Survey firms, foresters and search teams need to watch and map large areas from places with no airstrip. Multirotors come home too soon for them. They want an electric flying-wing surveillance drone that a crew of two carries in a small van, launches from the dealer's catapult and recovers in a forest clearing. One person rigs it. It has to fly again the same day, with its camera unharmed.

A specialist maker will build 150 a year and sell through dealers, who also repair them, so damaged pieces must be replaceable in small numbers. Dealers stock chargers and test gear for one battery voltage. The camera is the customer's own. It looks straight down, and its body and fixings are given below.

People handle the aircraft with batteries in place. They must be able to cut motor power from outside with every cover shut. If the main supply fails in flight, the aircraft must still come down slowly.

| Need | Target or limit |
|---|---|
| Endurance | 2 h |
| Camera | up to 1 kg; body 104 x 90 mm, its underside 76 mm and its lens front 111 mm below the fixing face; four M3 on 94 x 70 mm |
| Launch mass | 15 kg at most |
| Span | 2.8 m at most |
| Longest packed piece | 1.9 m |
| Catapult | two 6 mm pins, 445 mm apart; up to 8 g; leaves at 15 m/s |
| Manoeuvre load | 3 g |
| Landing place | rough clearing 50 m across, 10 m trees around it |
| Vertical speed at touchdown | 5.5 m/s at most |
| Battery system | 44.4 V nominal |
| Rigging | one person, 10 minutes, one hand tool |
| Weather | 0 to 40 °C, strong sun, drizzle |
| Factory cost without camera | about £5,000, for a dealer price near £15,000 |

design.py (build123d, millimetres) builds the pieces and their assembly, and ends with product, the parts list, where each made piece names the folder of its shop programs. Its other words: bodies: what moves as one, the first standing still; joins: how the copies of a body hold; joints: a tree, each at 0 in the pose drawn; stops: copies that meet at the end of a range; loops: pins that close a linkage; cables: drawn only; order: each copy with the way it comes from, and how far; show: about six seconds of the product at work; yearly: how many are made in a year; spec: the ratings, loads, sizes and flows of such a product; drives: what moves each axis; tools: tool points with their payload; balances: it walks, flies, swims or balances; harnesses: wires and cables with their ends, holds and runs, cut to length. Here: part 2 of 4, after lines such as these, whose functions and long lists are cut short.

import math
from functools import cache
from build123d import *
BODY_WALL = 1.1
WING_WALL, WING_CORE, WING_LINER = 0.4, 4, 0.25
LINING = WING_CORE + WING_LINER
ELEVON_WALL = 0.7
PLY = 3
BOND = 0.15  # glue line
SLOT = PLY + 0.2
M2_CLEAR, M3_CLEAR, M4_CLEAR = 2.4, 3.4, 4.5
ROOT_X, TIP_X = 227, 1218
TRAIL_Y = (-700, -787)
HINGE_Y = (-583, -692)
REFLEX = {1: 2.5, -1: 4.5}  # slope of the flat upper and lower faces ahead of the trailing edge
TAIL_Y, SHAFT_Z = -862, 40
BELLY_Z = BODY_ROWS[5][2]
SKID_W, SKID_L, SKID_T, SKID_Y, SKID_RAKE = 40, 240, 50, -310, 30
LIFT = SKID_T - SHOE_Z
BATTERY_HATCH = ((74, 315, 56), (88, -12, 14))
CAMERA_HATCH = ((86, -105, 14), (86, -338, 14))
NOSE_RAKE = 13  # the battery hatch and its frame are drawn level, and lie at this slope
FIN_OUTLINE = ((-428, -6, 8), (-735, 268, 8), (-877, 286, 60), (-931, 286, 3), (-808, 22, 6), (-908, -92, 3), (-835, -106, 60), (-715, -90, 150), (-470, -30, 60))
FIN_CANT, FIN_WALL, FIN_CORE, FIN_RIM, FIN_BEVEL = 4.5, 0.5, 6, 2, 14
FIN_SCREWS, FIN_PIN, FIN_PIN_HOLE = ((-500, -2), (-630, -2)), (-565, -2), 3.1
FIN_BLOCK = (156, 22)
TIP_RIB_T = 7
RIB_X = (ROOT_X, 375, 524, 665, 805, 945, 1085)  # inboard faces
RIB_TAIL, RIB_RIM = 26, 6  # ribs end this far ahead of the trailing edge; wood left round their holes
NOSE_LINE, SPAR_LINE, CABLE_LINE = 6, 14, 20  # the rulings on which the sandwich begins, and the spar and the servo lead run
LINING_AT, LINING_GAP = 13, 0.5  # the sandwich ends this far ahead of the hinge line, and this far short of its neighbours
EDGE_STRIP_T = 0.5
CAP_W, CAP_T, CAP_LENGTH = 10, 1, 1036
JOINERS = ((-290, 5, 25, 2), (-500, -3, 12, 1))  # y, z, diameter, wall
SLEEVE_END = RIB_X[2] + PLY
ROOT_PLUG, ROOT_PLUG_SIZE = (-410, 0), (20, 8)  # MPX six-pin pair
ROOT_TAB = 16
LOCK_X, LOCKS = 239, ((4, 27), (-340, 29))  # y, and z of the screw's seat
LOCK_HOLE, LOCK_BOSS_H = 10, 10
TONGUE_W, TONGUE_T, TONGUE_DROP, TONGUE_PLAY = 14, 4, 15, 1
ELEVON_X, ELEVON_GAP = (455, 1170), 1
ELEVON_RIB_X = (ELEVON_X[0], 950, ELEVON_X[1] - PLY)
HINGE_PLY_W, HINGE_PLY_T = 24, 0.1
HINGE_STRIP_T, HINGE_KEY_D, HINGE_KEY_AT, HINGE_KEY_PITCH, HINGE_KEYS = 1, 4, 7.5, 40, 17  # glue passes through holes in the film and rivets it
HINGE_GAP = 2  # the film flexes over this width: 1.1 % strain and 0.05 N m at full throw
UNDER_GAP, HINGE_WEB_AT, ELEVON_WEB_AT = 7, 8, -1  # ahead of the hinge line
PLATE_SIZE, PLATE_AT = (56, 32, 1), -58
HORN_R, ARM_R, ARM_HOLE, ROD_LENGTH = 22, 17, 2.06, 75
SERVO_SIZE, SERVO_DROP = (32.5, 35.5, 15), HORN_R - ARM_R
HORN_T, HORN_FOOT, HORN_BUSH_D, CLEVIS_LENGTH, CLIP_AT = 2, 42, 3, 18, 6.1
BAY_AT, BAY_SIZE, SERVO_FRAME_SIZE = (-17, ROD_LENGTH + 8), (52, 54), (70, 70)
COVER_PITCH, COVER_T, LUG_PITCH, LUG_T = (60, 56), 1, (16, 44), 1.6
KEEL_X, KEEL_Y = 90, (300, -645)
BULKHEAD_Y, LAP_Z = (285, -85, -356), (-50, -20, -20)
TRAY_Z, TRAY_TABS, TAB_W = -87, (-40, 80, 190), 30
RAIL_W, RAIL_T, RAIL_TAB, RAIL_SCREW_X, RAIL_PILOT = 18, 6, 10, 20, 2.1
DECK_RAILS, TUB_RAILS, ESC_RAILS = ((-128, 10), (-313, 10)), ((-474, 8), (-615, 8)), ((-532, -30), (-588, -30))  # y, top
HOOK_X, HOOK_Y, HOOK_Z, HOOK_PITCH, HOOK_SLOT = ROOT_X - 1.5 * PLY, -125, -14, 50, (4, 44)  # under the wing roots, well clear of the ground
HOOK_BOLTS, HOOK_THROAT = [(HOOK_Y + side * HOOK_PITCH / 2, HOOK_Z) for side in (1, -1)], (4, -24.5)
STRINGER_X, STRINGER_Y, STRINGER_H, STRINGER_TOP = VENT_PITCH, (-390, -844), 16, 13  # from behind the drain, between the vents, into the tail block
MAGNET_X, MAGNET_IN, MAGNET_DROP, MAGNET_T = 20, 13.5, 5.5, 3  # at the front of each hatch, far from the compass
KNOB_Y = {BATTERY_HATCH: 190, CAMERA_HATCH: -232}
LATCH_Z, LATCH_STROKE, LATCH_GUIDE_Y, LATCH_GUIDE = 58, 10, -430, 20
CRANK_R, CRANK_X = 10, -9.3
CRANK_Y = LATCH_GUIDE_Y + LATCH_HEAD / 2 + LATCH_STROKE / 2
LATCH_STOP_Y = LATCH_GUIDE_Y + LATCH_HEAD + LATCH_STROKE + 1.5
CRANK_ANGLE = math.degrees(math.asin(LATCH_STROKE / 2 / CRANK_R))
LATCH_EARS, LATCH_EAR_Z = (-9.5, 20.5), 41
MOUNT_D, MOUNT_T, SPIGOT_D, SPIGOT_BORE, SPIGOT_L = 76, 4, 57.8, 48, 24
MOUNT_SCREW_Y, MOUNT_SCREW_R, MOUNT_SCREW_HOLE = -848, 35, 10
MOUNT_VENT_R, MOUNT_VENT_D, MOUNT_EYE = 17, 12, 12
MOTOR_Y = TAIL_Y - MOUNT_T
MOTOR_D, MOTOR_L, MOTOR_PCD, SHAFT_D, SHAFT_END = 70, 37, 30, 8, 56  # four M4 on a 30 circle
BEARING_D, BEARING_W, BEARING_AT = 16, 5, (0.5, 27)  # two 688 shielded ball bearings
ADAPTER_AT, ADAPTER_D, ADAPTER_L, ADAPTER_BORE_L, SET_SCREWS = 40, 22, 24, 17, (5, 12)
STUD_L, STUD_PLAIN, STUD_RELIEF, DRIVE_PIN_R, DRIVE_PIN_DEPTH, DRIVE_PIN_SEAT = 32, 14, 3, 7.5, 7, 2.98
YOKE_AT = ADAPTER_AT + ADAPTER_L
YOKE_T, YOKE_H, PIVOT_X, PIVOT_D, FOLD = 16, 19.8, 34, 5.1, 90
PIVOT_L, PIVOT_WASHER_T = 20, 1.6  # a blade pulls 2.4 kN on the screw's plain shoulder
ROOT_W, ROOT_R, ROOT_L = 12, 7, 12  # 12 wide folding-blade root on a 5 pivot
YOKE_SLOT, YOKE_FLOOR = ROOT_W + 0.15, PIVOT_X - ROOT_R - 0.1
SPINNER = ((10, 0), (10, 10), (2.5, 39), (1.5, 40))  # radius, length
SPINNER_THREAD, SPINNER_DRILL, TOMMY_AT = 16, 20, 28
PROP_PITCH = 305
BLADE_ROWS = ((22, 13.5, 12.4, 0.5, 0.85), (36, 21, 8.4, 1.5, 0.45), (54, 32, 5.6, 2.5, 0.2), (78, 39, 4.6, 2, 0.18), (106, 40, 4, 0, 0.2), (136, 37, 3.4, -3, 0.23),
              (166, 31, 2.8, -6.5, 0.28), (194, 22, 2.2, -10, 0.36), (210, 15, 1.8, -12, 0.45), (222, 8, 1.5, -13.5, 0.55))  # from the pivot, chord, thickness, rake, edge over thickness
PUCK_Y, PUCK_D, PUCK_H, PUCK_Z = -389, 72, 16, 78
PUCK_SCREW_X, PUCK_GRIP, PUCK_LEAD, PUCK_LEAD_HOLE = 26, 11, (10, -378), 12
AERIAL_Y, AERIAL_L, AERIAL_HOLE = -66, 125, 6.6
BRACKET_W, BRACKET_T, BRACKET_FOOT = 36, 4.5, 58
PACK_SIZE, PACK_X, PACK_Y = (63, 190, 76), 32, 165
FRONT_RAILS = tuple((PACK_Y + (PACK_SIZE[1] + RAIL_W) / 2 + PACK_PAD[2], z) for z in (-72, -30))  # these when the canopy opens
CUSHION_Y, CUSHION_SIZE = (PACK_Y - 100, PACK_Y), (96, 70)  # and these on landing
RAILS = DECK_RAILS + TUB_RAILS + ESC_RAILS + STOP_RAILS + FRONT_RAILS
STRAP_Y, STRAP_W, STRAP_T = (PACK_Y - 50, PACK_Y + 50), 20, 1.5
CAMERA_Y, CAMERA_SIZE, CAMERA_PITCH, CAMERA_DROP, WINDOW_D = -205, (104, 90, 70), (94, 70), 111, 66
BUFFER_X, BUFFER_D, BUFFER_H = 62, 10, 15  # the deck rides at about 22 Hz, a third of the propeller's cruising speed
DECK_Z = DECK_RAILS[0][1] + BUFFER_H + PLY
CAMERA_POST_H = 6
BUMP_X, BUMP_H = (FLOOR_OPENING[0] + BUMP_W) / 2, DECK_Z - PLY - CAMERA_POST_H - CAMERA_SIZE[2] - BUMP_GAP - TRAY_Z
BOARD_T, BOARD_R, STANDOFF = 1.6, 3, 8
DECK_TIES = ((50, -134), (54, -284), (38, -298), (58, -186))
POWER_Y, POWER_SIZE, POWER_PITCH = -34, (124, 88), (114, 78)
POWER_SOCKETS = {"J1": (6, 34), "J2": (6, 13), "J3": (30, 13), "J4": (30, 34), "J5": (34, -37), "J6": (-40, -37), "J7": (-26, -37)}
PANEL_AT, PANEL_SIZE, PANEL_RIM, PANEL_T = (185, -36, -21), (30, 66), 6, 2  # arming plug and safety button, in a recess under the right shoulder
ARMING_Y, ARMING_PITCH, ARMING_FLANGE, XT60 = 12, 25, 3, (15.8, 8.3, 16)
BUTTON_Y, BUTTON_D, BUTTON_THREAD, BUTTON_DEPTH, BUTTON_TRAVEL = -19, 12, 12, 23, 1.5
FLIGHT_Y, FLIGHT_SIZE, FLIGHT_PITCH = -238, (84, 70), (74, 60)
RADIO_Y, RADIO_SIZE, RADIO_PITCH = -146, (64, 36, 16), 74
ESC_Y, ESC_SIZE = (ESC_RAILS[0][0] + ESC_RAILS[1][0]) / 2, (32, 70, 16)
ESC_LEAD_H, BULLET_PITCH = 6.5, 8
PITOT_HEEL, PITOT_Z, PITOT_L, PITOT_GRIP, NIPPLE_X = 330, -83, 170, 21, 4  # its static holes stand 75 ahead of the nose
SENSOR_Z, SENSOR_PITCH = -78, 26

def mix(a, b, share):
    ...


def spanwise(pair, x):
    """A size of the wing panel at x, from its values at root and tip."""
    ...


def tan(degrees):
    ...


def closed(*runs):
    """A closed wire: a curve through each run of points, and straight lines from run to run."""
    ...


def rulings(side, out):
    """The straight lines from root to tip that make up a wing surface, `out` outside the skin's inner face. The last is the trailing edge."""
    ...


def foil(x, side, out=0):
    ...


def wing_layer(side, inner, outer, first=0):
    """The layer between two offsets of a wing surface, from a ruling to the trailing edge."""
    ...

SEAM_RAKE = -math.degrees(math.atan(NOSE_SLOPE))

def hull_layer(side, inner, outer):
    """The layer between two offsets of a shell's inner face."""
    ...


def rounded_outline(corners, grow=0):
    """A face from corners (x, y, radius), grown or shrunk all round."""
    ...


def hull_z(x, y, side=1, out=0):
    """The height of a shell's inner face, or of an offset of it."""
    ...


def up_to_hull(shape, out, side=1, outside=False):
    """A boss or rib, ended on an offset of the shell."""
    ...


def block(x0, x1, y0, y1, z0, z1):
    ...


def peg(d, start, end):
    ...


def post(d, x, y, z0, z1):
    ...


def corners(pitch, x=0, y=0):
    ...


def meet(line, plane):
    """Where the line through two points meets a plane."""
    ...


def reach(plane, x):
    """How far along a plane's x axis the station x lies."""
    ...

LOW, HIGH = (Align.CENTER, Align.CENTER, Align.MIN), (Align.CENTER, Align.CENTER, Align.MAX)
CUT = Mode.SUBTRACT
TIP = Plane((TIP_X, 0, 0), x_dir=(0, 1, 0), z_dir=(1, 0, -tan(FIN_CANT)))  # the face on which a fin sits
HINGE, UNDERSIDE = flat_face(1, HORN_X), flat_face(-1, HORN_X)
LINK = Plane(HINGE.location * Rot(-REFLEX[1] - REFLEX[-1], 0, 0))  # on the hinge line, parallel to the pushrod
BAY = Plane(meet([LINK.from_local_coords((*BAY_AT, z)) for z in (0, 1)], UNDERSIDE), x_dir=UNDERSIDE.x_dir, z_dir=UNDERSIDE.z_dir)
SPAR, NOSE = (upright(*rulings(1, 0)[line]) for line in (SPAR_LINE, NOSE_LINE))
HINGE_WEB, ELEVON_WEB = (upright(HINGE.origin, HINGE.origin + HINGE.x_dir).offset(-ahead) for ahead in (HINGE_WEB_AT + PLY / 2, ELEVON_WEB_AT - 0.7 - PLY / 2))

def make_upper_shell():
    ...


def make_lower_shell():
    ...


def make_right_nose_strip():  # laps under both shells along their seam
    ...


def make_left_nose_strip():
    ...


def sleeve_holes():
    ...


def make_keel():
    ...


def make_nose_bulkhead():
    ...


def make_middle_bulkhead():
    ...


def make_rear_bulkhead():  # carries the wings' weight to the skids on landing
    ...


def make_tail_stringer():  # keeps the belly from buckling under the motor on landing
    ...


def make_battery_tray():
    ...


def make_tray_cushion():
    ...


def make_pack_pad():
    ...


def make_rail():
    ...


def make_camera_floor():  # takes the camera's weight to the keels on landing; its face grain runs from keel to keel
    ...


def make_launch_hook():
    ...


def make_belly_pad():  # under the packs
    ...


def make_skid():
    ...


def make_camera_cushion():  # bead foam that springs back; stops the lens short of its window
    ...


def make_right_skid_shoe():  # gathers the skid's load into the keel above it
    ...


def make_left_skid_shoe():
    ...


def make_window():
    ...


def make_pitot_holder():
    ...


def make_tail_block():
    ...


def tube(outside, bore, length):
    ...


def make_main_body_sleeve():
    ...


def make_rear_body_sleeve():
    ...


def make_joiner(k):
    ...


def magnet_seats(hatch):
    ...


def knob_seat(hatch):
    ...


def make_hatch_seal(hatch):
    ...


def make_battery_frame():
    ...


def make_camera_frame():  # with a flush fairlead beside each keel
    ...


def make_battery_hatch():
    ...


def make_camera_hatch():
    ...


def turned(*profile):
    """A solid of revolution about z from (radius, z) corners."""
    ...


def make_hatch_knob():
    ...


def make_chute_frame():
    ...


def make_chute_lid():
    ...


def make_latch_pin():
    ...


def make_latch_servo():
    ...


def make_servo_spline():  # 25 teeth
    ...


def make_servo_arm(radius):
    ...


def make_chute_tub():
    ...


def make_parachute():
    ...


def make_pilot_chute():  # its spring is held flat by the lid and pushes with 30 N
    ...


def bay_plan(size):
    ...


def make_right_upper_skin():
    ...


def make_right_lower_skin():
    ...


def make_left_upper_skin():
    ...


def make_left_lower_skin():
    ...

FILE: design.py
def lining_outline(side):
    """The plan of the core and the inner skin: from root rib to tip rib, and from the leading-edge strip to the hinge web."""
    x0, x1 = ROOT_X + PLY + LINING_GAP, TIP_X - TIP_RIB_T - 2
    front = [NOSE.offset(LINING_GAP).from_local_coords((x, 0, 0)) for x in (0, 1)]
    rear = [HINGE.from_local_coords((x, LINING_AT, 0)) for x in (0, 1)]
    spot = lambda line, x: (x, meet(line, Plane.YZ.offset(x)).Y)
    points, notch = [spot(front, x1), spot(rear, x1), spot(rear, x0)], LOCK_X + 12
    if side > 0:  # it passes round the locks
        (y0, _), (y1, _) = LOCKS
        points += [(x0, y1 - 13), (notch, y1 - 13), (notch, y1 + 13), (x0, y1 + 13), (x0, y0 - 13), (notch, y0 - 13)]
    return rounded_outline([(*p, 2) for p in (*points, spot(front, notch if side > 0 else x0))])


def lining_openings(side):
    return [] if side > 0 else [bay_plan([size + 4 * LINING_GAP for size in SERVO_FRAME_SIZE])]


@cache
def wing_lining(side, inner, outer):
    outline, openings = lining_outline(side), lining_openings(side)
    with BuildPart() as lining:
        add(wing_layer(side, inner, outer, NOSE_LINE - 2))
        extrude(outline, amount=100, both=True, mode=Mode.INTERSECT)
        if openings:
            extrude(openings, amount=100, both=True, mode=CUT)
    return lining.part


def handed(piece, hand):
    return piece if hand > 0 else mirror(piece, Plane.YZ)


def make_wing_core(side, hand):
    return handed(wing_lining(side, -WING_CORE, 0), hand)


def make_wing_liner(side, hand):
    return handed(wing_lining(side, -LINING, -WING_CORE), hand)


def edge_section(along, out, lines=NOSE_LINE + 2):
    """The wing's nose, square to the leading edge, in the frame of the strip."""
    upper, lower = ([NOSE.to_local_coords(meet(line, Plane(NOSE.origin + NOSE.x_dir * along, z_dir=NOSE.x_dir))) for line in rulings(side, out)[:lines]] for side in (1, -1))
    return lower[:0:-1] + upper


def make_edge_strip(hand):  # both skins lap on to it, by 35 at the root and 13 at the tip
    ends = reach(NOSE, ROOT_X + PLY + LINING_GAP), reach(NOSE, TIP_X - TIP_RIB_T - 6)
    with BuildPart() as strip:
        add(Solid.make_loft([closed(edge_section(along, -BOND), edge_section(along, -BOND - EDGE_STRIP_T)[::-1]) for along in (mix(*ends, k / 4) for k in range(5))]))
        split(bisect_by=Plane.XY, keep=Keep.BOTTOM)
    return handed(strip.part, hand)


def rib_blank(plane, gaps=(BOND, BOND)):
    """The room between the skins where a plane crosses the wing."""
    runs = []
    for side, gap in zip((1, -1), gaps):
        points = [plane.to_local_coords(meet(line, plane)) for line in rulings(side, -gap)]
        points = [Vector(p.X, p.Y) for p in points]
        runs.append((points[:-1], [mix(points[-1], points[-2], RIB_TAIL / (points[-2].X - points[-1].X))]))
    return Face(closed(*runs[0], runs[1][1], runs[1][0][::-1]))


def lined_blank(x):
    """The room between the inner skins at x."""
    top, bottom = ([Vector(p.Y, p.Z) for p in foil(x, side, -LINING - BOND)[NOSE_LINE:-1]] for side in (1, -1))
    return Face(closed(top, bottom[::-1]))


def lightening(blank, spans):
    """Round holes, as large as the rib's depth allows, from the front to the rear of each span."""
    holes = []
    for y, end in spans:
        while y > end:
            for r in range(32, 3, -1):
                chord = blank.intersect(Edge.make_line((y - r, -99), (y - r, 99))) if y - 2 * r >= end else None
                if chord and chord.edge().length >= 2.1 * r + 2 * RIB_RIM:
                    holes.append(Face(Wire.make_circle(r, Plane((round(y - r), round(chord.edge().center().Y), 0)))))
                    y -= 2 * r
                    break
            y -= RIB_RIM
    return holes


def skewed_slot(plane):
    """The width of a square-cut slot through which a swept web or a rib passes."""
    return PLY / plane.x_dir.X + PLY * abs(plane.x_dir.Y) / plane.x_dir.X + 0.2


def root_rib(x, tabs, play, hook_holes):
    blank = rib_blank(Plane.YZ.offset(x))
    holes = lightening(blank, ((-22, -76),))  # solid from the spar to the rear joiner, where it carries the wing's shear
    with BuildPart() as rib:
        with BuildSketch():
            add(blank)
            add(holes + sleeve_holes(), mode=CUT)
            with Locations([(y, z - TONGUE_DROP) for y, z in LOCKS]):
                Rectangle(TONGUE_W + play, TONGUE_T + play, mode=CUT)
            with Locations(ROOT_PLUG):
                Rectangle(ROOT_PLUG_SIZE[0] + 0.2, ROOT_PLUG_SIZE[1] + 0.2, mode=CUT)
            with Locations(HOOK_BOLTS):
                Circle(hook_holes / 2, mode=CUT)
            for y in tabs:
                with Locations((y, 0)):
                    Rectangle(SLOT, ROOT_TAB + 0.2, mode=CUT)
        extrude(amount=PLY / 2, both=True)
    return rib.part


def make_body_rib():
    return root_rib(ROOT_X + 0.5, BULKHEAD_Y[1:], 0.2, M4_CLEAR)


def make_root_rib():
    return root_rib(ROOT_X + PLY, (), TONGUE_PLAY, 9)  # clears the heads of the hook screws


def cable_way(x):
    return (foil(x, 1)[CABLE_LINE] + foil(x, -1)[CABLE_LINE]) / 2


def make_rib(k):
    x = RIB_X[k] + PLY / 2
    blank = lined_blank(x + PLY / 2)
    tail = split(rib_blank(Plane.YZ.offset(x + PLY / 2)), Plane.YZ.offset(spanwise(HINGE_Y, x) + LINING_AT - 2 * LINING_GAP), Keep.BOTTOM)
    top, bottom = (foil(x, side, -LINING)[SPAR_LINE] for side in (1, -1))
    web_y, lead = spanwise(HINGE_Y, x) + HINGE_WEB_AT + PLY + 0.4, cable_way(x)
    sleeved = x < SLEEVE_END
    spans = [(foil(x, 1)[NOSE_LINE].Y - 2 * RIB_RIM, top.Y + 10)]
    if sleeved:
        spans += [(top.Y - 10, JOINERS[0][0] + 20), (JOINERS[0][0] - 22, lead.Y + 12), (lead.Y - 12, JOINERS[1][0] + 13), (JOINERS[1][0] - 14, web_y + 6)]
    else:
        spans += [(top.Y - 10, lead.Y + 12), (lead.Y - 12, web_y + 6)]
    holes = lightening(blank, spans) + (sleeve_holes() if sleeved else [])
    with BuildPart() as rib:
        with BuildSketch():
            add(blank)
            add(holes, mode=CUT)
            with Locations((lead.Y, lead.Z)):
                Circle(6, mode=CUT)
            with Locations((top.Y, top.Z), (bottom.Y, bottom.Z)):
                Rectangle(CAP_W + 2.4, 2 * (CAP_T + 2 * BOND), mode=CUT)
            with Locations((foil(x, 1)[SPAR_LINE].Y, -30)):
                Rectangle(skewed_slot(SPAR), 60, mode=CUT)
            if x > ELEVON_X[0]:
                with Locations((web_y - 100, 0)):
                    Rectangle(200, 60, mode=CUT)
            else:
                add(tail)
        extrude(amount=PLY / 2, both=True)
    return rib.part


def make_tip_rib():
    blank = rib_blank(TIP, (0.5, 0.1))  # it leans with the fin, so its inboard edge stands higher
    holes = lightening(blank, ((-456, -492), (-509, -558), (-572, -622)))
    with BuildPart() as rib:
        with BuildSketch():
            add(blank)
            add(holes, mode=CUT)
            with Locations(*FIN_SCREWS):
                Circle(2.5, mode=CUT)
            with Locations(FIN_PIN):
                Circle(FIN_PIN_HOLE / 2, mode=CUT)
        extrude(amount=TIP_RIB_T / 2, both=True)
    return rib.part


def cap_plane(side):
    """The middle of a spar cap, which lies along the inner skin."""
    before, (a, b), after = rulings(side, 0)[SPAR_LINE - 1:SPAR_LINE + 2]
    plane = Plane(spanwise((a, b), 720), x_dir=b - a, z_dir=(b - a).cross(mix(*before, 0.5) - mix(*after, 0.5)))
    return plane.offset(-side * (LINING + BOND + CAP_T / 2))


def make_spar_cap():
    with BuildPart() as cap:
        Box(CAP_LENGTH, CAP_W, CAP_T)
    return cap.part


def web_outline(plane, x0, x1, top, bottom):
    """A web on an upright plane, from station to station between two faces."""
    def corner(x, face):
        line = [plane.from_local_coords((reach(plane, x), z, 0)) for z in (0, 1)]
        return reach(plane, x), meet(line, face).Z
    return Face(Wire.make_polygon([corner(x0, bottom), corner(x1, bottom), corner(x1, top), corner(x0, top)]))


def make_spar_web():
    faces = [cap_plane(side).offset(-side * (CAP_T / 2 + 0.1)) for side in (1, -1)]
    with BuildPart() as web:
        with BuildSketch():
            add(web_outline(SPAR, ROOT_X + PLY + 0.6, TIP_X - TIP_RIB_T - 2, *faces))
            with Locations([(reach(SPAR, x + PLY / 2), 30) for x in RIB_X[1:]]):
                Rectangle(skewed_slot(SPAR), 60, mode=CUT)
            for x in (rib + step for rib in RIB_X for step in (45, 97)):
                top, bottom = (foil(x, side, -LINING)[SPAR_LINE].Z for side in (1, -1))
                with Locations((reach(SPAR, x), round((top + bottom) / 2))):
                    Circle(round((top - bottom) * 0.27), mode=CUT)
        extrude(amount=PLY / 2, both=True)
    return web.part


def make_hinge_web():
    with BuildPart() as web:
        with BuildSketch():
            add(web_outline(HINGE_WEB, RIB_X[1] + PLY + 0.3, TIP_X - TIP_RIB_T - 1, HINGE.offset(-BOND), UNDERSIDE.offset(0.2)))
            add(web_outline(HINGE_WEB, ELEVON_X[0] - 1, ELEVON_X[1] + 1, HINGE.offset(1), HINGE.offset(-HINGE_PLY_T - HINGE_STRIP_T - BOND)), mode=CUT)  # seat of the hinge strip
        extrude(amount=PLY / 2, both=True)
    return web.part


def make_joiner_stop():
    with BuildPart() as stop:
        with BuildSketch():
            RectangleRounded(36, 12, 4)
        extrude(amount=PLY / 2, both=True)
    return stop.part


def make_lock_tongue():
    heel = ROOT_X - PLY - LOCK_X
    with BuildPart() as tongue:
        with BuildSketch() as outline:
            with Locations((heel, 0)):
                Rectangle(8 - heel, TONGUE_W, align=(Align.MIN, Align.CENTER))
                Rectangle(8, TONGUE_W + 10, align=(Align.MAX, Align.CENTER))
            fillet(outline.vertices().group_by(Axis.X)[0] + outline.vertices().group_by(Axis.X)[-1], 3)
        extrude(amount=TONGUE_T / 2, both=True)
        Hole(2)
    return tongue.part


def make_lock_block():
    face = ROOT_X + PLY - LOCK_X
    with BuildPart() as lock:
        add(block(face, -face, -10, 10, -TONGUE_DROP - 4.5, -LOCK_BOSS_H))
        chamfer(lock.edges().filter_by(Axis.X), 1.5)
        Cylinder(LOCK_HOLE / 2 - 0.5, LOCK_BOSS_H, align=HIGH)
        with Locations((0, 0, TONGUE_T / 2 - TONGUE_DROP)):
            Box(30, TONGUE_W + TONGUE_PLAY, TONGUE_T + TONGUE_PLAY, align=HIGH, mode=CUT)
        Hole(M4_CLEAR / 2)
    return lock.part


def make_root_connector(pins):
    with BuildPart() as connector:
        Box(*ROOT_PLUG_SIZE, 10, align=LOW)
        with GridLocations(5, 3.5, 3, 2):
            Cylinder(0.75, 6, align=HIGH) if pins else Cylinder(0.8, 7, align=LOW, mode=CUT)
    return connector.part


# ---------------------------------------------------------------- elevons and their drives

def elevon_sheet(face, front, thickness, width=None):
    """A flat strip on a face, between the elevon's ends, from `front` of the hinge line to the trailing edge."""
    edge = [Vector(x, y, 0) for x, y in zip((ROOT_X, TIP_X), TRAIL_Y)]
    ahead, behind = ([face.from_local_coords((x, y, 0)) for x in (0, 1)] for y in (front, front - (width or 0)))
    points = [face.to_local_coords(meet(line, Plane.YZ.offset(x))) for line, way in ((behind if width else edge, 1), (ahead, -1)) for x in ELEVON_X[::way]]
    with BuildPart() as sheet:
        with BuildSketch():
            Polygon(*((p.X, p.Y) for p in points), align=None)
        extrude(amount=thickness / 2, both=True)
    return sheet.part


def make_elevon_upper_skin():
    return elevon_sheet(HINGE, -HINGE_GAP / 2, ELEVON_WALL)


def make_elevon_lower_skin():
    blank = elevon_sheet(UNDERSIDE, ELEVON_WEB_AT - 0.7, ELEVON_WALL)
    with BuildPart() as skin:
        add(blank)
        Box(HORN_T + 0.6, 2 * HORN_FOOT + 4, 5, mode=CUT)
    return skin.part


def make_hinge_ply():
    blank = elevon_sheet(HINGE, HINGE_PLY_W / 2, HINGE_PLY_T, HINGE_PLY_W)
    with BuildPart() as ply:
        add(blank)
        with Locations((round(reach(HINGE, sum(ELEVON_X) / 2)), 0)), GridLocations(HINGE_KEY_PITCH, 2 * HINGE_KEY_AT, HINGE_KEYS, 2):
            Hole(HINGE_KEY_D / 2)
    return ply.part


def make_hinge_strip():  # clamps the film against the upper skin
    return elevon_sheet(HINGE, HINGE_PLY_W / 2, HINGE_STRIP_T, (HINGE_PLY_W - HINGE_GAP) / 2)


def make_elevon_web():
    with BuildPart() as web:
        extrude(web_outline(ELEVON_WEB, ELEVON_X[0] + 0.2, ELEVON_X[1] - 0.2, HINGE.offset(-HINGE_PLY_T - BOND), UNDERSIDE.offset(0.2)), amount=PLY / 2, both=True)
    return web.part


def make_elevon_rib(k):  # measured from the trailing edge
    x = ELEVON_RIB_X[k] + PLY / 2
    chord = spanwise(HINGE_Y, x) - spanwise(TRAIL_Y, x)
    front, step = chord + ELEVON_WEB_AT - PLY - 1, chord - HINGE_PLY_W / 2 - 6
    top, bottom = (lambda y: y * tan(REFLEX[1]) - 0.1), (lambda y: 0.1 - y * tan(REFLEX[-1]))
    with BuildPart() as rib:
        with BuildSketch():
            Polygon((RIB_TAIL, bottom(RIB_TAIL)), (front, bottom(front)), (front, top(step) - 0.1), (step, top(step)), (RIB_TAIL, top(RIB_TAIL)), align=None)
        extrude(amount=PLY / 2, both=True)
    return rib.part


def make_horn():  # in the hinge's frame
    floor = lambda y: HINGE.to_local_coords(meet([HINGE.from_local_coords((0, y, z)) for z in (0, 1)], UNDERSIDE)).Z + BOND
    front, rear = -HINGE_PLY_W / 2 - 1, PLATE_AT - PLATE_SIZE[1] / 2
    eye = HINGE.to_local_coords(LINK.from_local_coords((0, 0, -HORN_R)))
    with BuildPart() as horn:
        with BuildSketch(Plane.YZ):
            Polygon((rear, floor(rear)), (front, floor(front)), (front, -BOND), (rear, -BOND), align=None)
        extrude(amount=8, both=True)
        with BuildSketch(Plane.YZ):
            Polygon((-HORN_FOOT, floor(-HORN_FOOT) + 0.5), (eye.Y - 1.2, eye.Z - 3.2), (eye.Y + 3, eye.Z + 1.6), (-6.5, floor(-6.5)), (front - 1, -4), align=None)
            with Locations((eye.Y, eye.Z)):
                Circle(3.5)
                Circle(HORN_BUSH_D / 2 + 0.05, mode=CUT)
        extrude(amount=HORN_T / 2, both=True)
    return horn.part


def make_horn_plate():
    with BuildPart() as plate:
        with BuildSketch():
            RectangleRounded(*PLATE_SIZE[:2], 3)
        extrude(amount=PLATE_SIZE[2])
    return plate.part


def make_servo_frame():  # z = 0 at the servo's middle
    sole = round(LINK.to_local_coords(BAY.origin).Z + SERVO_DROP + BOND, 2)
    with BuildPart() as frame:
        with BuildSketch(Plane.XY.offset(sole)):
            RectangleRounded(*SERVO_FRAME_SIZE, 6)
        extrude(amount=4)
        with BuildSketch(Plane.XY.offset(sole)):
            with Locations(corners(COVER_PITCH)):
                Circle(3.5)
            with GridLocations(0, LUG_PITCH[1], 1, 2):
                Rectangle(BAY_SIZE[0] + 14, 7)
        extrude(amount=6.5 - sole)
        with BuildSketch(Plane.XY.offset(LUG_T / 2)):
            RectangleRounded(*BAY_SIZE, 4)
        extrude(amount=-20, mode=CUT)
        with Locations(corners(COVER_PITCH) + corners(LUG_PITCH)):
            Hole(0.85)
    return frame.part


def make_servo_cover():
    with BuildPart() as cover:
        with BuildSketch():
            RectangleRounded(COVER_PITCH[0] + 10, COVER_PITCH[1] + 12, 6)
            with Locations((-BAY_AT[0], ROD_LENGTH - BAY_AT[1])):
                SlotOverall(28, 4, rotation=90, mode=CUT)
            with Locations(corners(COVER_PITCH)):
                Circle(M2_CLEAR / 2, mode=CUT)
        extrude(amount=COVER_T / 2, both=True)
    return cover.part


def make_wing_servo():  # about the middle of its lugs
    face, axis = -BAY_AT[0] - 3.5, ROD_LENGTH - BAY_AT[1]
    with BuildPart() as case:
        with Locations((face, 0)):
            Box(*SERVO_SIZE, align=(Align.MAX, Align.CENTER, Align.CENTER))
        fillet(case.edges().filter_by(Axis.X), 1.5)
        with BuildSketch():
            with GridLocations(LUG_PITCH[0], 0, 2, 1):
                SlotCenterToCenter(LUG_PITCH[1], 6, rotation=90)
            with Locations(corners(LUG_PITCH)):
                Circle(M2_CLEAR / 2, mode=CUT)
        extrude(amount=LUG_T / 2, both=True)
        add(peg(5.1, (face - 6, axis, 0), (face, axis, 0)), mode=CUT)
    return case.part


def make_clevis():
    with BuildPart() as clevis:
        add(block(-3, 3, -2.5, 10, -2.5, 2.5))
        fillet(clevis.edges().filter_by(Axis.X).group_by(Axis.Y)[0], 2.4)
        add(peg(4.5, (0, 10, 0), (0, CLEVIS_LENGTH, 0)))
        Box(HORN_T + 0.3, 16, 6, mode=CUT)
        add([peg(2, (-3, 0, 0), (3, 0, 0)), peg(2, (0, 7, 0), (0, CLEVIS_LENGTH, 0))], mode=CUT)
    return clevis.part


def make_clevis_pin():  # groove for a DIN 6799 clip
    return turned((1.75, -0.8), (1.75, 0), (0.99, 0), (0.99, CLIP_AT), (0.75, CLIP_AT), (0.75, CLIP_AT + 0.45), (0.99, CLIP_AT + 0.45), (0.99, 7.2), (0.7, 7.5))


def make_clevis_clip():
    with BuildPart() as clip:
        with BuildSketch():
            Circle(2)
            Circle(0.75, mode=CUT)
            Polygon((-0.6, 0), (0.6, 0), (0.8, 2), (-0.8, 2), align=None, mode=CUT)
        extrude(amount=0.4)
    return clip.part


# ---------------------------------------------------------------- fins

def fin_room(side, out=0):
    """Half of a fin's inside: flat over the core, and bevelled toward the rim."""
    return Solid.make_loft([rounded_outline(FIN_OUTLINE, -inset).outer_wire().moved(Pos(0, 0, side * (z + out))) for inset, z in ((FIN_RIM, 0), (FIN_RIM + FIN_BEVEL, FIN_CORE / 2))], True)


def fin_skin(side):
    with BuildPart() as skin:
        extrude(rounded_outline(FIN_OUTLINE), amount=side * FIN_WALL)
        add(fin_room(side, FIN_WALL))
        add(fin_room(side), mode=CUT)
        with Locations(*FIN_SCREWS):
            Hole(M4_CLEAR / 2)
        with Locations(FIN_PIN):
            Hole(FIN_PIN_HOLE / 2)
    return skin.part


def make_fin_right_skin():
    return fin_skin(1)


def make_fin_left_skin():
    return fin_skin(-1)


def make_fin_core():
    with BuildPart() as core:
        with BuildSketch():
            add(rounded_outline(FIN_OUTLINE, -FIN_RIM - FIN_BEVEL - 0.5))
            with Locations((FIN_PIN[0] + 40, FIN_PIN[1])):
                Rectangle(FIN_BLOCK[0] + 81, FIN_BLOCK[1] + 1, mode=CUT)
        extrude(amount=FIN_CORE / 2, both=True)
    return core.part


def make_fin_block():
    with BuildPart() as hard:
        with BuildSketch():
            with Locations(FIN_PIN):
                SlotOverall(*FIN_BLOCK)
        extrude(amount=FIN_CORE / 2, both=True)
        with Locations(*FIN_SCREWS):
            Hole(M4_CLEAR / 2)
        with Locations(FIN_PIN):
            Hole(FIN_PIN_HOLE / 2)
    return hard.part


# ---------------------------------------------------------------- propeller drive (z runs aft from the motor's face)

def make_motor_mount():
    blank = turned((SPIGOT_D / 2 - 0.8, -MOUNT_T - SPIGOT_L), (SPIGOT_D / 2, 0.8 - MOUNT_T - SPIGOT_L), (SPIGOT_D / 2, -MOUNT_T), (MOUNT_D / 2, -MOUNT_T), (MOUNT_D / 2, -1), (MOUNT_D / 2 - 1, 0))
    with BuildPart() as mount:
        add(blank)
        add(post(SPIGOT_BORE, 0, 0, -40, -MOUNT_T), mode=CUT)
        Hole(MOUNT_EYE / 2)
        with PolarLocations(MOTOR_PCD / 2, 4, 45):
            Hole(M4_CLEAR / 2)
        with PolarLocations(MOUNT_VENT_R, 4):
            Hole(MOUNT_VENT_D / 2)
        add(peg(4, (0, -40, MOTOR_Y - MOUNT_SCREW_Y), (0, 40, MOTOR_Y - MOUNT_SCREW_Y)), mode=CUT)
    return mount.part


def make_motor_base():
    with BuildPart() as base:
        Cylinder(29, 6, align=LOW)
        Cylinder(10.5, MOTOR_L - 5, align=LOW)  # bearing tube
        Hole(BEARING_D / 2 - 1)
        add([post(BEARING_D, 0, 0, 0, BEARING_AT[0] + BEARING_W), post(BEARING_D, 0, 0, BEARING_AT[1], MOTOR_L)], mode=CUT)
        with PolarLocations(MOTOR_PCD / 2, 4, 45):
            Hole(2)
        with PolarLocations(MOUNT_VENT_R + 1, 3, 90, 270):
            Hole(MOUNT_VENT_D / 2)
    return base.part


def make_motor_bearing():
    with BuildPart() as bearing:
        Cylinder(BEARING_D / 2, BEARING_W, align=LOW)
        Hole(SHAFT_D / 2 + 0.03)
        with BuildSketch(Plane.XY, Plane.XY.offset(BEARING_W)):
            Circle(BEARING_D / 2 - 1)
            Circle(SHAFT_D / 2 + 1, mode=CUT)
        extrude(amount=0.3, both=True, mode=CUT)  # the shields lie below the rings
    return bearing.part


def make_motor_windings():
    with BuildPart() as stator:
        with BuildSketch(Plane.XY.offset(8)):
            Circle(15)
            with PolarLocations(21.5, 12):
                RectangleRounded(16, 7.2, 2.5)
            Circle(10.5, mode=CUT)
        extrude(amount=MOTOR_L - 13)
    return stator.part


def make_motor_can():
    return tube(MOTOR_D, 61, MOTOR_L - 5)


def make_motor_bell():
    blank = turned((SHAFT_D / 2, 0.5), (SHAFT_D / 2, MOTOR_L - 4.9), (5, MOTOR_L - 4.9), (5, MOTOR_L - 3), (MOTOR_D / 2, MOTOR_L - 3), (MOTOR_D / 2, MOTOR_L - 1.5), (MOTOR_D / 2 - 2, MOTOR_L),
                   (11, ADAPTER_AT), (SHAFT_D / 2 - 0.01, ADAPTER_AT), (SHAFT_D / 2 - 0.01, SHAFT_END - 0.5), (SHAFT_D / 2 - 0.5, SHAFT_END))
    with BuildPart() as bell:
        add(blank)
        with BuildSketch(Plane.XY.offset(MOTOR_L - 4)) as windows:
            Circle(MOTOR_D / 2 - 3)
            Circle(13, mode=CUT)
            with PolarLocations(20, 5, 54):
                Rectangle(40, 6, mode=CUT)
            fillet(windows.vertices(), 2.5)
        extrude(amount=10, mode=CUT)
        add(block(-5, 5, SHAFT_D / 2 - 0.5, 5, ADAPTER_AT + 2, SHAFT_END), mode=CUT)  # flat for the set screws
    return bell.part

def make_prop_adapter():
    r, neck, end = SHAFT_D / 2, ADAPTER_L + STUD_PLAIN, ADAPTER_L + STUD_L
    blank = turned((ADAPTER_D / 2 - 0.5, 0), (ADAPTER_D / 2, 0.5), (ADAPTER_D / 2, ADAPTER_L), (r - 0.02, ADAPTER_L), (r - 0.02, neck), (r - 0.9, neck), (r - 0.9, neck + STUD_RELIEF), (r, neck + STUD_RELIEF), (r, end - 1), (r - 1, end))
    with BuildPart() as adapter:
        add(blank)
        add([post(SHAFT_D, 0, 0, 0, ADAPTER_BORE_L), *(peg(4, (0, 0, z), (0, 20, z)) for z in SET_SCREWS), post(DRIVE_PIN_SEAT, DRIVE_PIN_R, 0, ADAPTER_L - DRIVE_PIN_DEPTH, ADAPTER_L)], mode=CUT)
    return adapter.part


def make_yoke():  # z along the pivots, y along the shaft
    with BuildPart() as yoke:
        with BuildSketch():
            SlotCenterToCenter(2 * PIVOT_X, YOKE_T)
        extrude(amount=YOKE_H / 2, both=True)
        with GridLocations(2 * YOKE_FLOOR + 20, 0, 2, 1):
            Box(20, 20, YOKE_SLOT, mode=CUT)
        with GridLocations(2 * PIVOT_X, 0, 2, 1):
            Hole(PIVOT_D / 2)
        add([peg(SHAFT_D, (0, -10, 0), (0, 10, 0)), peg(3.1, (DRIVE_PIN_R, YOKE_T / 2 - DRIVE_PIN_DEPTH, 0), (DRIVE_PIN_R, 10, 0))], mode=CUT)
    return yoke.part


def make_spinner_nut():
    blank = turned(*SPINNER)
    with BuildPart() as nut:
        add(blank)
        add([post(SHAFT_D, 0, 0, 0, SPINNER_THREAD), post(6.8, 0, 0, 0, SPINNER_DRILL), peg(3, (-10, 0, TOMMY_AT), (10, 0, TOMMY_AT))], mode=CUT)
    return nut.part


def blade_section(along, chord, thickness, rake, edge):
    """A section of the blade: square at the root (edge 1), a cambered foil further out, set to the pitch."""
    formed = min((1 - edge) / 0.75, 1) if along < 60 else 1
    twist = math.degrees(math.atan(PROP_PITCH / (2 * math.pi * (PIVOT_X + along)))) * formed**1.5
    fullness = ((-0.5, 0), (-0.42, 0.52), (-0.2, 1), (0.15, 0.78), (0.5, 0))
    runs = [[Vector(0, thickness * (side * mix(edge, 1, full) / 2 + 0.25 * formed * (1 - edge) * (full - 0.5)), chord * at).rotate(Axis.X, twist) + Vector(along, rake, 0) for at, full in fullness] for side in (1, -1)]
    return closed(runs[0], runs[1][::-1])


def make_blade():  # x along the blade, y forward when open
    root = [(ROOT_L - 6, ROOT_W, 2 * ROOT_R, 0, 1), (ROOT_L, ROOT_W, 2 * ROOT_R - 0.2, 0, 1)]
    with BuildPart() as blade:
        with BuildSketch() as eye:
            with Locations((-ROOT_R, 0)):
                Rectangle(ROOT_R + root[0][0], 2 * ROOT_R, align=(Align.MIN, Align.CENTER))
            fillet(eye.vertices().sort_by_distance((-ROOT_R, -ROOT_R))[0], ROOT_R)  # the other corner is the heel that stops it open
        extrude(amount=ROOT_W / 2, both=True)
        add(Solid.make_loft([blade_section(*row) for row in (*root, *BLADE_ROWS)]))
        Hole(PIVOT_D / 2)
    return blade.part


# ---------------------------------------------------------------- equipment

def make_deck():
    front, rear = DECK_RAILS[0][0], DECK_RAILS[1][0]
    with BuildPart() as deck:
        with BuildSketch():
            with Locations((0, (front + rear) / 2)):
                RectangleRounded(2 * BUFFER_X + 18, front - rear + 18, 9)
                with GridLocations(2 * BUFFER_X, front - rear, 2, 2):
                    Circle(M4_CLEAR / 2, mode=CUT)
            with Locations((0, front + 9)):
                RectangleRounded(2 * MAGNET_X + 24, 17, 6, mode=CUT)  # clears the hatch's magnet cups
            with Locations([(side * x, y) for x, y in DECK_TIES for side in (1, -1)]), GridLocations(7, 0, 2, 1):
                SlotOverall(6, 2.5, rotation=90, mode=CUT)  # bridges for cable ties
            with Locations((0, FLIGHT_Y)):
                RectangleRounded(52, 56, 12, mode=CUT)
            with Locations(corners(CAMERA_PITCH, 0, CAMERA_Y) + corners(FLIGHT_PITCH, 0, FLIGHT_Y) + [(side * RADIO_PITCH / 2, RADIO_Y) for side in (1, -1)]):
                Circle(M3_CLEAR / 2, mode=CUT)
        extrude(amount=-PLY)
    return deck.part


def make_camera():  # hangs from z = 0 and looks down
    width, length, height = CAMERA_SIZE
    with BuildPart() as camera:
        with BuildSketch(Plane.XY.offset(-CAMERA_POST_H)):
            RectangleRounded(width, length, 6)
        extrude(amount=-height)
        with Locations(corners(CAMERA_PITCH)):
            Cylinder(4, CAMERA_POST_H, align=HIGH)
            Hole(1.5, 7)
        add(post(58, 0, 0, -height, -CAMERA_DROP))
        add(post(50, 0, 0, 3 - CAMERA_DROP, -CAMERA_DROP), mode=CUT)
        add([block(x - w / 2, x + w / 2, length / 2 - 6, length / 2, -48, -42) for x, w in ((-30, 8), (30, 7))], mode=CUT)  # sockets
    return camera.part


def make_radio():
    width, length, height = RADIO_SIZE
    with BuildPart() as radio:
        Box(*RADIO_SIZE, align=LOW)
        with BuildSketch():
            SlotCenterToCenter(RADIO_PITCH, 9)
            with GridLocations(RADIO_PITCH, 0, 2, 1):
                Circle(M3_CLEAR / 2, mode=CUT)
        extrude(amount=2)
        with Locations((0, 0, height)), GridLocations(6, 0, 9, 1):
            Box(3, length, 4, mode=CUT)  # cooling ribs
        add(peg(6.35, (0, length / 2, 8), (0, length / 2 + 4, 8)))  # SMA
        add([block(-width / 2, 6 - width / 2, -14, -6, 6, 12), block(width / 2, width / 2 - 4, -13.5, -6.5, 6.7, 11.3), block(-3, 3, -length / 2, 4 - length / 2, 6.7, 11.3)], mode=CUT)  # sockets
    return radio.part


def circuit_board(size, pitch, wire_pads=()):
    with BuildPart() as board:
        with BuildSketch():
            RectangleRounded(*size, BOARD_R)
            with Locations(corners(pitch)):
                Circle(1.6, mode=CUT)
            for place in wire_pads:
                with Locations(place), GridLocations(12, 0, 2, 1):
                    Circle(1.75, mode=CUT)
        extrude(amount=BOARD_T)
    return board.part


def make_power_board():
    return circuit_board(POWER_SIZE, POWER_PITCH, [POWER_SOCKETS["J4"]])


def make_flight_board():
    return circuit_board(FLIGHT_SIZE, FLIGHT_PITCH)


def make_arming_socket():  # XT60 panel socket; z = 0 under its flange
    with BuildPart() as socket:
        with BuildSketch():
            RectangleRounded(ARMING_PITCH + 9, 16, 4)
            with GridLocations(ARMING_PITCH, 0, 2, 1):
                Circle(1.6, mode=CUT)
        extrude(amount=ARMING_FLANGE)
        with Locations((0, 0, ARMING_FLANGE)):
            Box(*XT60, align=HIGH)
            Box(13.6, 6.4, 8, align=HIGH, mode=CUT)
    return socket.part


def make_arming_plug():  # XT60
    with BuildPart() as plug:
        Box(13.66, 6.46, 7.5, align=HIGH)  # tight in its socket
        Box(*XT60[:2], 26, align=LOW)
        add(peg(8, (0, -5, 18), (0, 5, 18)), mode=CUT)
    return plug.part


def make_safety_switch():  # z = 0 under its head
    blank = turned((5, 5 - BUTTON_DEPTH), (5, -BUTTON_THREAD), (BUTTON_D / 2, -BUTTON_THREAD), (BUTTON_D / 2, 0), (7, 0), (7, 0.7), (6.2, 1.5))
    with BuildPart() as switch:
        add(blank)
        with Locations((0, 0, -BUTTON_DEPTH)), GridLocations(5, 0, 2, 1):
            Box(0.5, 2.2, 5, align=LOW)  # solder tabs
        add(post(9.2, 0, 0, -1 - BUTTON_TRAVEL, 2), mode=CUT)
    return switch.part


def make_safety_button():
    return turned((4.5, -1), (4.5, 1.55), (4.25, 1.8))


def make_pack(size):
    with BuildPart() as pack:
        Box(*size, align=LOW)
        fillet(pack.edges(), 3)
    return pack.part


def make_strap():
    width, height = 2 * PACK_X + PACK_SIZE[0], PACK_SIZE[2] + PLY
    with BuildPart() as strap:
        with BuildSketch(Plane.XZ), Locations((0, height / 2 - PLY)):
            RectangleRounded(width + 2 * STRAP_T, height + 2 * STRAP_T, 2)
            Rectangle(width, height, mode=CUT)
        extrude(amount=STRAP_W / 2, both=True)
    return strap.part


def make_motor_controller():
    pitch = (2 * RAIL_SCREW_X, ESC_RAILS[0][0] - ESC_RAILS[1][0])
    with BuildPart() as esc:
        Box(*ESC_SIZE, align=LOW)
        with BuildSketch():
            with GridLocations(0, pitch[1], 1, 2):
                SlotCenterToCenter(pitch[0], 8)
            with Locations(corners(pitch)):
                Circle(1.6, mode=CUT)
        extrude(amount=2.5)
        with Locations((0, 0, ESC_SIZE[2])), GridLocations(5, 0, 6, 1):
            Box(2.5, ESC_SIZE[1], 7, mode=CUT)  # cooling ribs
        with BuildSketch(Plane.XZ.offset(ESC_SIZE[1] / 2)), Locations((0, ESC_LEAD_H)), GridLocations(BULLET_PITCH, 0, 3, 1):
            Circle(2)  # sockets for 4 mm bullets
        extrude(amount=-8, mode=CUT)
    return esc.part


def make_puck_saddle():
    with BuildPart() as saddle:
        add(post(PUCK_D - 2, 0, PUCK_Y, 50, PUCK_Z).cut(hull_layer(1, 0, BODY_WALL + 0.05)).solids().sort_by(Axis.Z)[-1])
        add([post(PUCK_LEAD_HOLE, *PUCK_LEAD, 0, 120), *(post(M3_CLEAR, x, PUCK_Y, 0, 120) for x in (PUCK_SCREW_X, -PUCK_SCREW_X))], mode=CUT)
    return saddle.part


def make_puck():
    with BuildPart() as puck:
        Cylinder(PUCK_D / 2, PUCK_H, align=LOW)
        fillet(puck.edges().sort_by(Axis.Z)[-1], 7)
        with BuildSketch(), Locations((0, -PUCK_D / 2)):
            RectangleRounded(14, 20, 4)  # the nose that marks its rear
        extrude(amount=8)
        with GridLocations(2 * PUCK_SCREW_X, 0, 2, 1):
            Cylinder(1.5, 7, align=LOW, mode=CUT)
    return puck.part


def make_aerial_jack():  # SMA bulkhead jack, 1/4-36
    return turned((2, -BRACKET_T - 8), (2, -BRACKET_T - 2), (4.6, -BRACKET_T - 2), (4.6, -BRACKET_T), (3.175, -BRACKET_T), (3.175, 10))


def make_aerial_bracket():  # leads a knock on the aerial into the bulkhead
    heel = BULKHEAD_Y[1] + PLY / 2 + BOND
    with BuildPart() as bracket:
        add(up_to_hull(block(-BRACKET_W / 2, BRACKET_W / 2, heel, AERIAL_Y + 16, BRACKET_FOOT, 120), -BOND))
        add([AERIAL * block(-30, 30, heel + BRACKET_T + 1 - AERIAL_Y, 30, -40, -BRACKET_T), AERIAL * post(AERIAL_HOLE, 0, 0, -10, 10)], mode=CUT)
    return bracket.part


def make_aerial():
    blank = turned((5, 0), (5, 20), (3, 25), (3, 55), (4.5, 59), (4.5, 80), (2.2, 86), (2, AERIAL_L - 1), (1, AERIAL_L))
    with BuildPart() as aerial:
        add(blank)
        Cylinder(3.175, 7, align=LOW, mode=CUT)
    return aerial.part


def make_pitot():  # z toward the nose
    with BuildPart() as pitot:
        Cylinder(2, PITOT_L, align=LOW)
        chamfer(pitot.edges().sort_by(Axis.Z)[-1], 0.8)
        Box(2 * NIPPLE_X + 5, 5, 6, align=HIGH)
        with GridLocations(2 * NIPPLE_X, 0, 2, 1):
            Cylinder(1.3, 9, align=HIGH)
        add([post(1.5, 0, 0, PITOT_L - 20, PITOT_L), peg(0.8, (-2, 0, PITOT_L - 23), (2, 0, PITOT_L - 23))], mode=CUT)
    return pitot.part


def make_airspeed_sensor():
    with BuildPart() as sensor:
        with BuildSketch():
            RectangleRounded(22, SENSOR_PITCH + 8, 3)
            with GridLocations(0, SENSOR_PITCH, 1, 2):
                Circle(1.6, mode=CUT)
        extrude(amount=2)
        Box(22, 14, 8, align=LOW)
        with GridLocations(2 * NIPPLE_X, 0, 2, 1):
            Cylinder(1.3, 11, align=LOW)
        add(block(-11, -7, -3.3, 3.3, 2.7, 7.3), mode=CUT)  # socket
    return sensor.part


# ---------------------------------------------------------------- standard parts

HEADS = {"ISO4762": {2: (3.8, 2, 1.5), 4: (7, 4, 3)}, "ISO7380": {3: (5.7, 1.65, 2), 4: (7.6, 2.2, 2.5)}, "TAPPING": {2.2: (4.2, 1.8, 1.3), 2.9: (5.5, 2.4, 2)}}  # diameter, height, recess


def make_screw(kind, d, length):
    across, height, key = HEADS[kind][d]
    tip = (0.2, 0.8 * d) if kind == "TAPPING" else (0.38 * d, 0.12 * d)
    crown = {"ISO4762": ((1, 0.9), (0.9, 1)), "ISO7380": ((1, 0.15), (0.85, 0.55), (0.5, 1)), "TAPPING": ((1, 0.55), (0.67, 1))}[kind]
    blank = turned((tip[0], -length), (d / 2, tip[1] - length), (d / 2, 0), (across / 2, 0), *((across / 2 * r, height * z) for r, z in crown))
    with BuildPart() as screw:
        add(blank)
        with BuildSketch(Plane.XY.offset(height)):
            RegularPolygon(key / 2, 6, major_radius=False)
        extrude(amount=-0.55 * height, mode=CUT)
    return screw.part


def make_thumb_screw():
    blank = turned((1.6, -20), (2, -19.6), (2, 0), (4, 0), (4, 6), (7.6, 6), (8, 6.4), (8, 9.1), (7.6, 9.5))
    with BuildPart() as screw:
        add(blank)
        with Locations((0, 0, 8)), PolarLocations(8, 23):
            Box(0.8, 0.8, 5, rotation=(0, 0, 45), mode=CUT)
    return screw.part


def make_shoulder_screw():
    blank = turned((1.6, -PIVOT_L - 8), (2, -PIVOT_L - 7.6), (2, -PIVOT_L - 2), (1.5, -PIVOT_L - 2), (1.5, -PIVOT_L), (2.5, -PIVOT_L), (2.5, 0), (4.5, 0), (4.5, 3.6), (4.1, 4))
    with BuildPart() as screw:
        add(blank)
        with BuildSketch(Plane.XY.offset(4)):
            RegularPolygon(1.25, 6, major_radius=False)
        extrude(amount=-2, mode=CUT)
    return screw.part


def make_set_screw():
    with BuildPart() as screw:
        Cylinder(2, 6, align=HIGH)
        with BuildSketch():
            RegularPolygon(1, 6, major_radius=False)
        extrude(amount=-2.3, mode=CUT)
    return screw.part


def make_nut(d, flats, height, collar=0):
    with BuildPart() as nut:
        with BuildSketch():
            RegularPolygon(flats / 2, 6, major_radius=False)
        extrude(amount=height)
        if collar:
            Cylinder(flats / 2 - 0.3, collar, align=LOW)
        Hole(d / 2)
    return nut.part


def make_standoff():
    with BuildPart() as standoff:
        with BuildSketch():
            RegularPolygon(2.75, 6, major_radius=False)
        extrude(amount=STANDOFF)
        Cylinder(1.5, 6, align=HIGH)
        add(post(3, 0, 0, 2, STANDOFF), mode=CUT)
    return standoff.part


def make_insert():
    with BuildPart() as insert:
        Cylinder(2.5, 6, align=HIGH)
        Hole(2)
    return insert.part


def make_pin(d, length):
    edge = min(d, length) / 10
    return turned((d / 2 - edge, 0), (d / 2, edge), (d / 2, length - edge), (d / 2 - edge, length))


def make_buffer_stud():
    return turned((1.5, -10), (2, -9.5), (2, 0), (BUFFER_D / 2 - 0.2, 0), (BUFFER_D / 2 - 0.2, 1.5))


def make_buffer_rubber():
    with BuildPart() as rubber:
        add(post(BUFFER_D, 0, 0, 1.5, BUFFER_H - 1.5))
        add(post(6.3, 0, 0, BUFFER_H - 5, BUFFER_H), mode=CUT)
    return rubber.part


def make_buffer_plate():
    with BuildPart() as plate:
        add([post(BUFFER_D - 0.4, 0, 0, BUFFER_H - 1.5, BUFFER_H), post(6.24, 0, 0, BUFFER_H - 5, BUFFER_H)])
        add(post(4, 0, 0, BUFFER_H - 4, BUFFER_H), mode=CUT)
    return plate.part


# ---------------------------------------------------------------- places

UP = Pos(0, 0, LIFT)
RIGHT, LEFT, FORE, AFT, ABOVE, BELOW = (1, 0, 0), (-1, 0, 0), (0, 1, 0), (0, -1, 0), (0, 0, 1), (0, 0, -1)


def facing(way, x, y, z):
    """A place whose z axis points that way."""
    return Plane((x, y, z), x_dir=FORE if way[0] else RIGHT, z_dir=way).location


def lifted(*places):
    return [UP * place for place in places]


def paired(*places, even="x"):
    """Places on the right, then their mirror images on the left, for a piece that is symmetric in its own x, y or z."""
    flip = lambda v, axis=None: Vector(-v.X, v.Y, v.Z) * (-1 if axis == even else 1)
    return lifted(*places, *(Plane(flip(p.origin), x_dir=flip(p.x_dir, "x"), z_dir=flip(p.z_dir, "z")).location for p in map(Plane, places)))


def flat_pairs(*places):
    return paired(*places, even="z")


def station(x, y=0, z=0):
    return facing(RIGHT, x, y, z)


def trailing(x):
    return station(x + PLY / 2, spanwise(TRAIL_Y, x + PLY / 2))


def copies(piece, places):
    return [place * piece for place in places]


FLIP = Rot(180, 0, 0)
SERVO = LINK.location * Pos(*BAY_AT, -SERVO_DROP)
SPLINE = LINK.location * Plane((-3.5, ROD_LENGTH, -SERVO_DROP), x_dir=BELOW, z_dir=RIGHT).location
CLEVISES = [LINK.location * Pos(0, 0, -HORN_R), LINK.location * Pos(0, ROD_LENGTH, -HORN_R) * Rot(0, 0, 180)]
MOTOR = facing(AFT, 0, MOTOR_Y, SHAFT_Z)
YOKE = Pos(0, MOTOR_Y - YOKE_AT - YOKE_T / 2, SHAFT_Z)
PIVOTS = [YOKE * Rot(0, turn, 0) * Pos(PIVOT_X, 0, 0) for turn in (0, 180)]
CRANK = Pos(CRANK_X, CRANK_Y, LATCH_EAR_Z + 7) * Rot(0, 0, -CRANK_ANGLE)
AERIAL = Pos(0, AERIAL_Y, hull_z(0, AERIAL_Y)) * Rot(math.degrees(math.atan((hull_z(0, AERIAL_Y + 5) - hull_z(0, AERIAL_Y - 5)) / 10)), 0, 0) * Pos(0, 0, -0.02)
SENSOR_Y = BULKHEAD_Y[0] + PLY / 2
PANEL = Plane(PANEL_AT, x_dir=FORE, z_dir=BELOW).location
ARMING, SAFETY = (PANEL * Pos(y, 0) for y in (ARMING_Y, BUTTON_Y))
BUFFERS = [Pos(x, y, z) for y, z in DECK_RAILS for x in (BUFFER_X, -BUFFER_X)]
STANDOFFS = [Pos(*at, TRAY_Z) for at in corners(POWER_PITCH, 0, POWER_Y)] + [Pos(*at, DECK_Z) for at in corners(FLIGHT_PITCH, 0, FLIGHT_Y)]
UNIT_SCREWS = [*(Pos(side * RADIO_PITCH / 2, RADIO_Y, DECK_Z + 2) for side in (1, -1)), *(facing(AFT, 0, SENSOR_Y - PLY, SENSOR_Z + side * SENSOR_PITCH / 2) for side in (1, -1)),
               *(ARMING * Pos(side * ARMING_PITCH / 2, 0, ARMING_FLANGE) for side in (1, -1))]
HOOK_SCREWS = [facing(RIGHT, ROOT_X, y, z) for y, z in HOOK_BOLTS]
MAGNETS = [Pos(seat) for hatch in (BATTERY_HATCH, CAMERA_HATCH) for seat in magnet_seats(hatch)]

if __name__ == "__main__":
    assembly = Compound(children=[
        UP * make_upper_shell(),  # Upper shell-1
        UP * make_lower_shell(),  # Lower shell-1
        UP * Rot(-SEAM_RAKE, 0, 0) * make_right_nose_strip(),  # Right nose strip-1
        UP * Rot(-SEAM_RAKE, 0, 0) * make_left_nose_strip(),  # Left nose strip-1
        *copies(make_keel(), flat_pairs(station(KEEL_X))),  # Keel
        UP * facing(AFT, 0, BULKHEAD_Y[0], 0) * make_nose_bulkhead(),  # Nose bulkhead-1
        UP * facing(AFT, 0, BULKHEAD_Y[1], 0) * make_middle_bulkhead(),  # Middle bulkhead-1
        UP * facing(AFT, 0, BULKHEAD_Y[2], 0) * make_rear_bulkhead(),  # Rear bulkhead-1
        *copies(make_body_rib(), flat_pairs(station(ROOT_X - PLY / 2))),  # Body rib
        UP * Pos(0, 0, TRAY_Z) * make_battery_tray(),  # Battery tray-1
        *copies(make_rail(), lifted(*(Pos(0, y, z) for y, z in RAILS))),  # Rail
        *copies(make_tray_cushion(), lifted(*(Pos(0, y, BELLY_Z) for y in CUSHION_Y))),  # Tray cushion
        UP * facing(FORE, 0, PACK_Y + PACK_SIZE[1] / 2, (FRONT_RAILS[0][1] + FRONT_RAILS[1][1] - RAIL_T) / 2) * make_pack_pad(),  # Pack pad-1
        UP * Pos(0, 0, TRAY_Z) * make_camera_floor(),  # Camera floor-1
        *copies(make_camera_cushion(), paired(Pos(BUMP_X, CAMERA_Y, TRAY_Z + BUMP_H) * FLIP)),  # Camera cushion
        UP * station(-ROOT_X, *JOINERS[0][:2]) * make_main_body_sleeve(),  # Main body sleeve-1
        UP * station(-ROOT_X, *JOINERS[1][:2]) * make_rear_body_sleeve(),  # Rear body sleeve-1
        UP * station(0, *JOINERS[0][:2]) * make_joiner(0),  # Main joiner-1
        UP * station(0, *JOINERS[1][:2]) * make_joiner(1),  # Rear joiner-1
        *copies(make_launch_hook(), flat_pairs(station(HOOK_X, HOOK_Y, HOOK_Z))),  # Launch hook
        *copies(make_screw("ISO7380", 4, 12), paired(*HOOK_SCREWS)),  # Hook screw
        *copies(make_nut(4, 7, 3.2, 5), paired(*(place * FLIP * Pos(0, 0, 2 * PLY) for place in HOOK_SCREWS))),  # Hook nut
        Pos(0, PACK_Y, 0) * make_belly_pad(),  # Belly pad-1
        UP * make_right_skid_shoe(),  # Right skid shoe-1
        UP * make_left_skid_shoe(),  # Left skid shoe-1
        *copies(make_skid(), paired(Pos(KEEL_X, SKID_Y, -LIFT))),  # Skid
        UP * Pos(0, CAMERA_Y, BELLY_Z + 0.05) * make_window(),  # Window-1
        UP * make_pitot_holder(),  # Pitot holder-1
        UP * facing(FORE, 0, PITOT_HEEL, PITOT_Z) * make_pitot(),  # Pitot tube-1
        UP * facing(FORE, 0, SENSOR_Y, SENSOR_Z) * make_airspeed_sensor(),  # Airspeed sensor-1
        UP * make_tail_block(),  # Tail block-1
        *copies(make_tail_stringer(), flat_pairs(station(STRINGER_X))),  # Tail stringer

        UP * Rot(-NOSE_RAKE, 0, 0) * make_battery_frame(),  # Battery frame-1
        UP * make_camera_frame(),  # Camera frame-1
        UP * make_chute_frame(),  # Chute frame-1
        UP * Rot(-NOSE_RAKE, 0, 0) * make_battery_hatch(),  # Battery hatch-1
        UP * make_camera_hatch(),  # Camera hatch-1
        UP * make_hatch_seal(BATTERY_HATCH),  # Battery seal-1
        UP * make_hatch_seal(CAMERA_HATCH),  # Camera seal-1
        *copies(make_pin(8, MAGNET_T), lifted(*(place * FLIP for place in MAGNETS))),  # Frame magnet
        *copies(make_pin(8, MAGNET_T), lifted(*MAGNETS)),  # Hatch magnet
        *copies(make_hatch_knob(), lifted(*(Pos(knob_seat(hatch)) for hatch in KNOB_Y))),  # Hatch knob

        UP * make_chute_lid(),  # Chute lid-1
        UP * facing(AFT, 0, LATCH_GUIDE_Y, LATCH_Z) * make_latch_pin(),  # Latch pin-1
        UP * facing(AFT, 0, LATCH_GUIDE_Y, LATCH_Z) * tube(6, 4.02, LATCH_GUIDE),  # Latch bush-1
        UP * Pos(0, LATCH_STOP_Y, LATCH_Z - 2) * make_pin(3, 16),  # Latch stop-1
        UP * Pos(CRANK_X, CRANK_Y, LATCH_EAR_Z) * make_latch_servo(),  # Latch servo-1
        UP * CRANK * make_servo_spline(),  # Latch servo output-1
        UP * CRANK * make_servo_arm(CRANK_R),  # Latch servo arm-1
        UP * CRANK * Pos(CRANK_R, 0, 4.5) * make_screw("ISO4762", 2, 4),  # Crank pin-1
        UP * CRANK * Pos(CRANK_R, 0, 2.5) * FLIP * make_nut(2, 4, 1.6),  # Crank nut-1
        *copies(make_screw("TAPPING", 2.2, 6.5), lifted(*(Pos(CRANK_X, CRANK_Y + y, LATCH_EAR_Z) * FLIP for y in LATCH_EARS))),  # Latch servo screw
        UP * Pos(0, 0, TUB_RAILS[0][1]) * make_chute_tub(),  # Chute tub-1
        UP * Pos(0, 0, TUB_RAILS[0][1]) * make_parachute(),  # Parachute-1
        UP * make_pilot_chute(),  # Pilot chute-1
        *copies(make_screw("TAPPING", 2.9, 9.5), lifted(*(Pos(x, y, z + 2.5) for y, z in TUB_RAILS + ESC_RAILS for x in (RAIL_SCREW_X, -RAIL_SCREW_X)))),  # Rail screw

        UP * make_right_upper_skin(),  # Right upper skin-1
        UP * make_right_lower_skin(),  # Right lower skin-1
        UP * make_left_upper_skin(),  # Left upper skin-1
        UP * make_left_lower_skin(),  # Left lower skin-1
        UP * make_wing_core(1, 1),  # Right upper core-1
        UP * make_wing_core(-1, 1),  # Right lower core-1
        UP * make_wing_core(1, -1),  # Left upper core-1
        UP * make_wing_core(-1, -1),  # Left lower core-1
        UP * make_wing_liner(1, 1),  # Right upper liner-1
        UP * make_wing_liner(-1, 1),  # Right lower liner-1
        UP * make_wing_liner(1, -1),  # Left upper liner-1
        UP * make_wing_liner(-1, -1),  # Left lower liner-1
        paired(NOSE.location)[0] * make_edge_strip(1),  # Right edge strip-1
        paired(NOSE.location)[1] * make_edge_strip(-1),  # Left edge strip-1
        *copies(make_root_rib(), flat_pairs(station(ROOT_X + PLY / 2))),  # Root rib
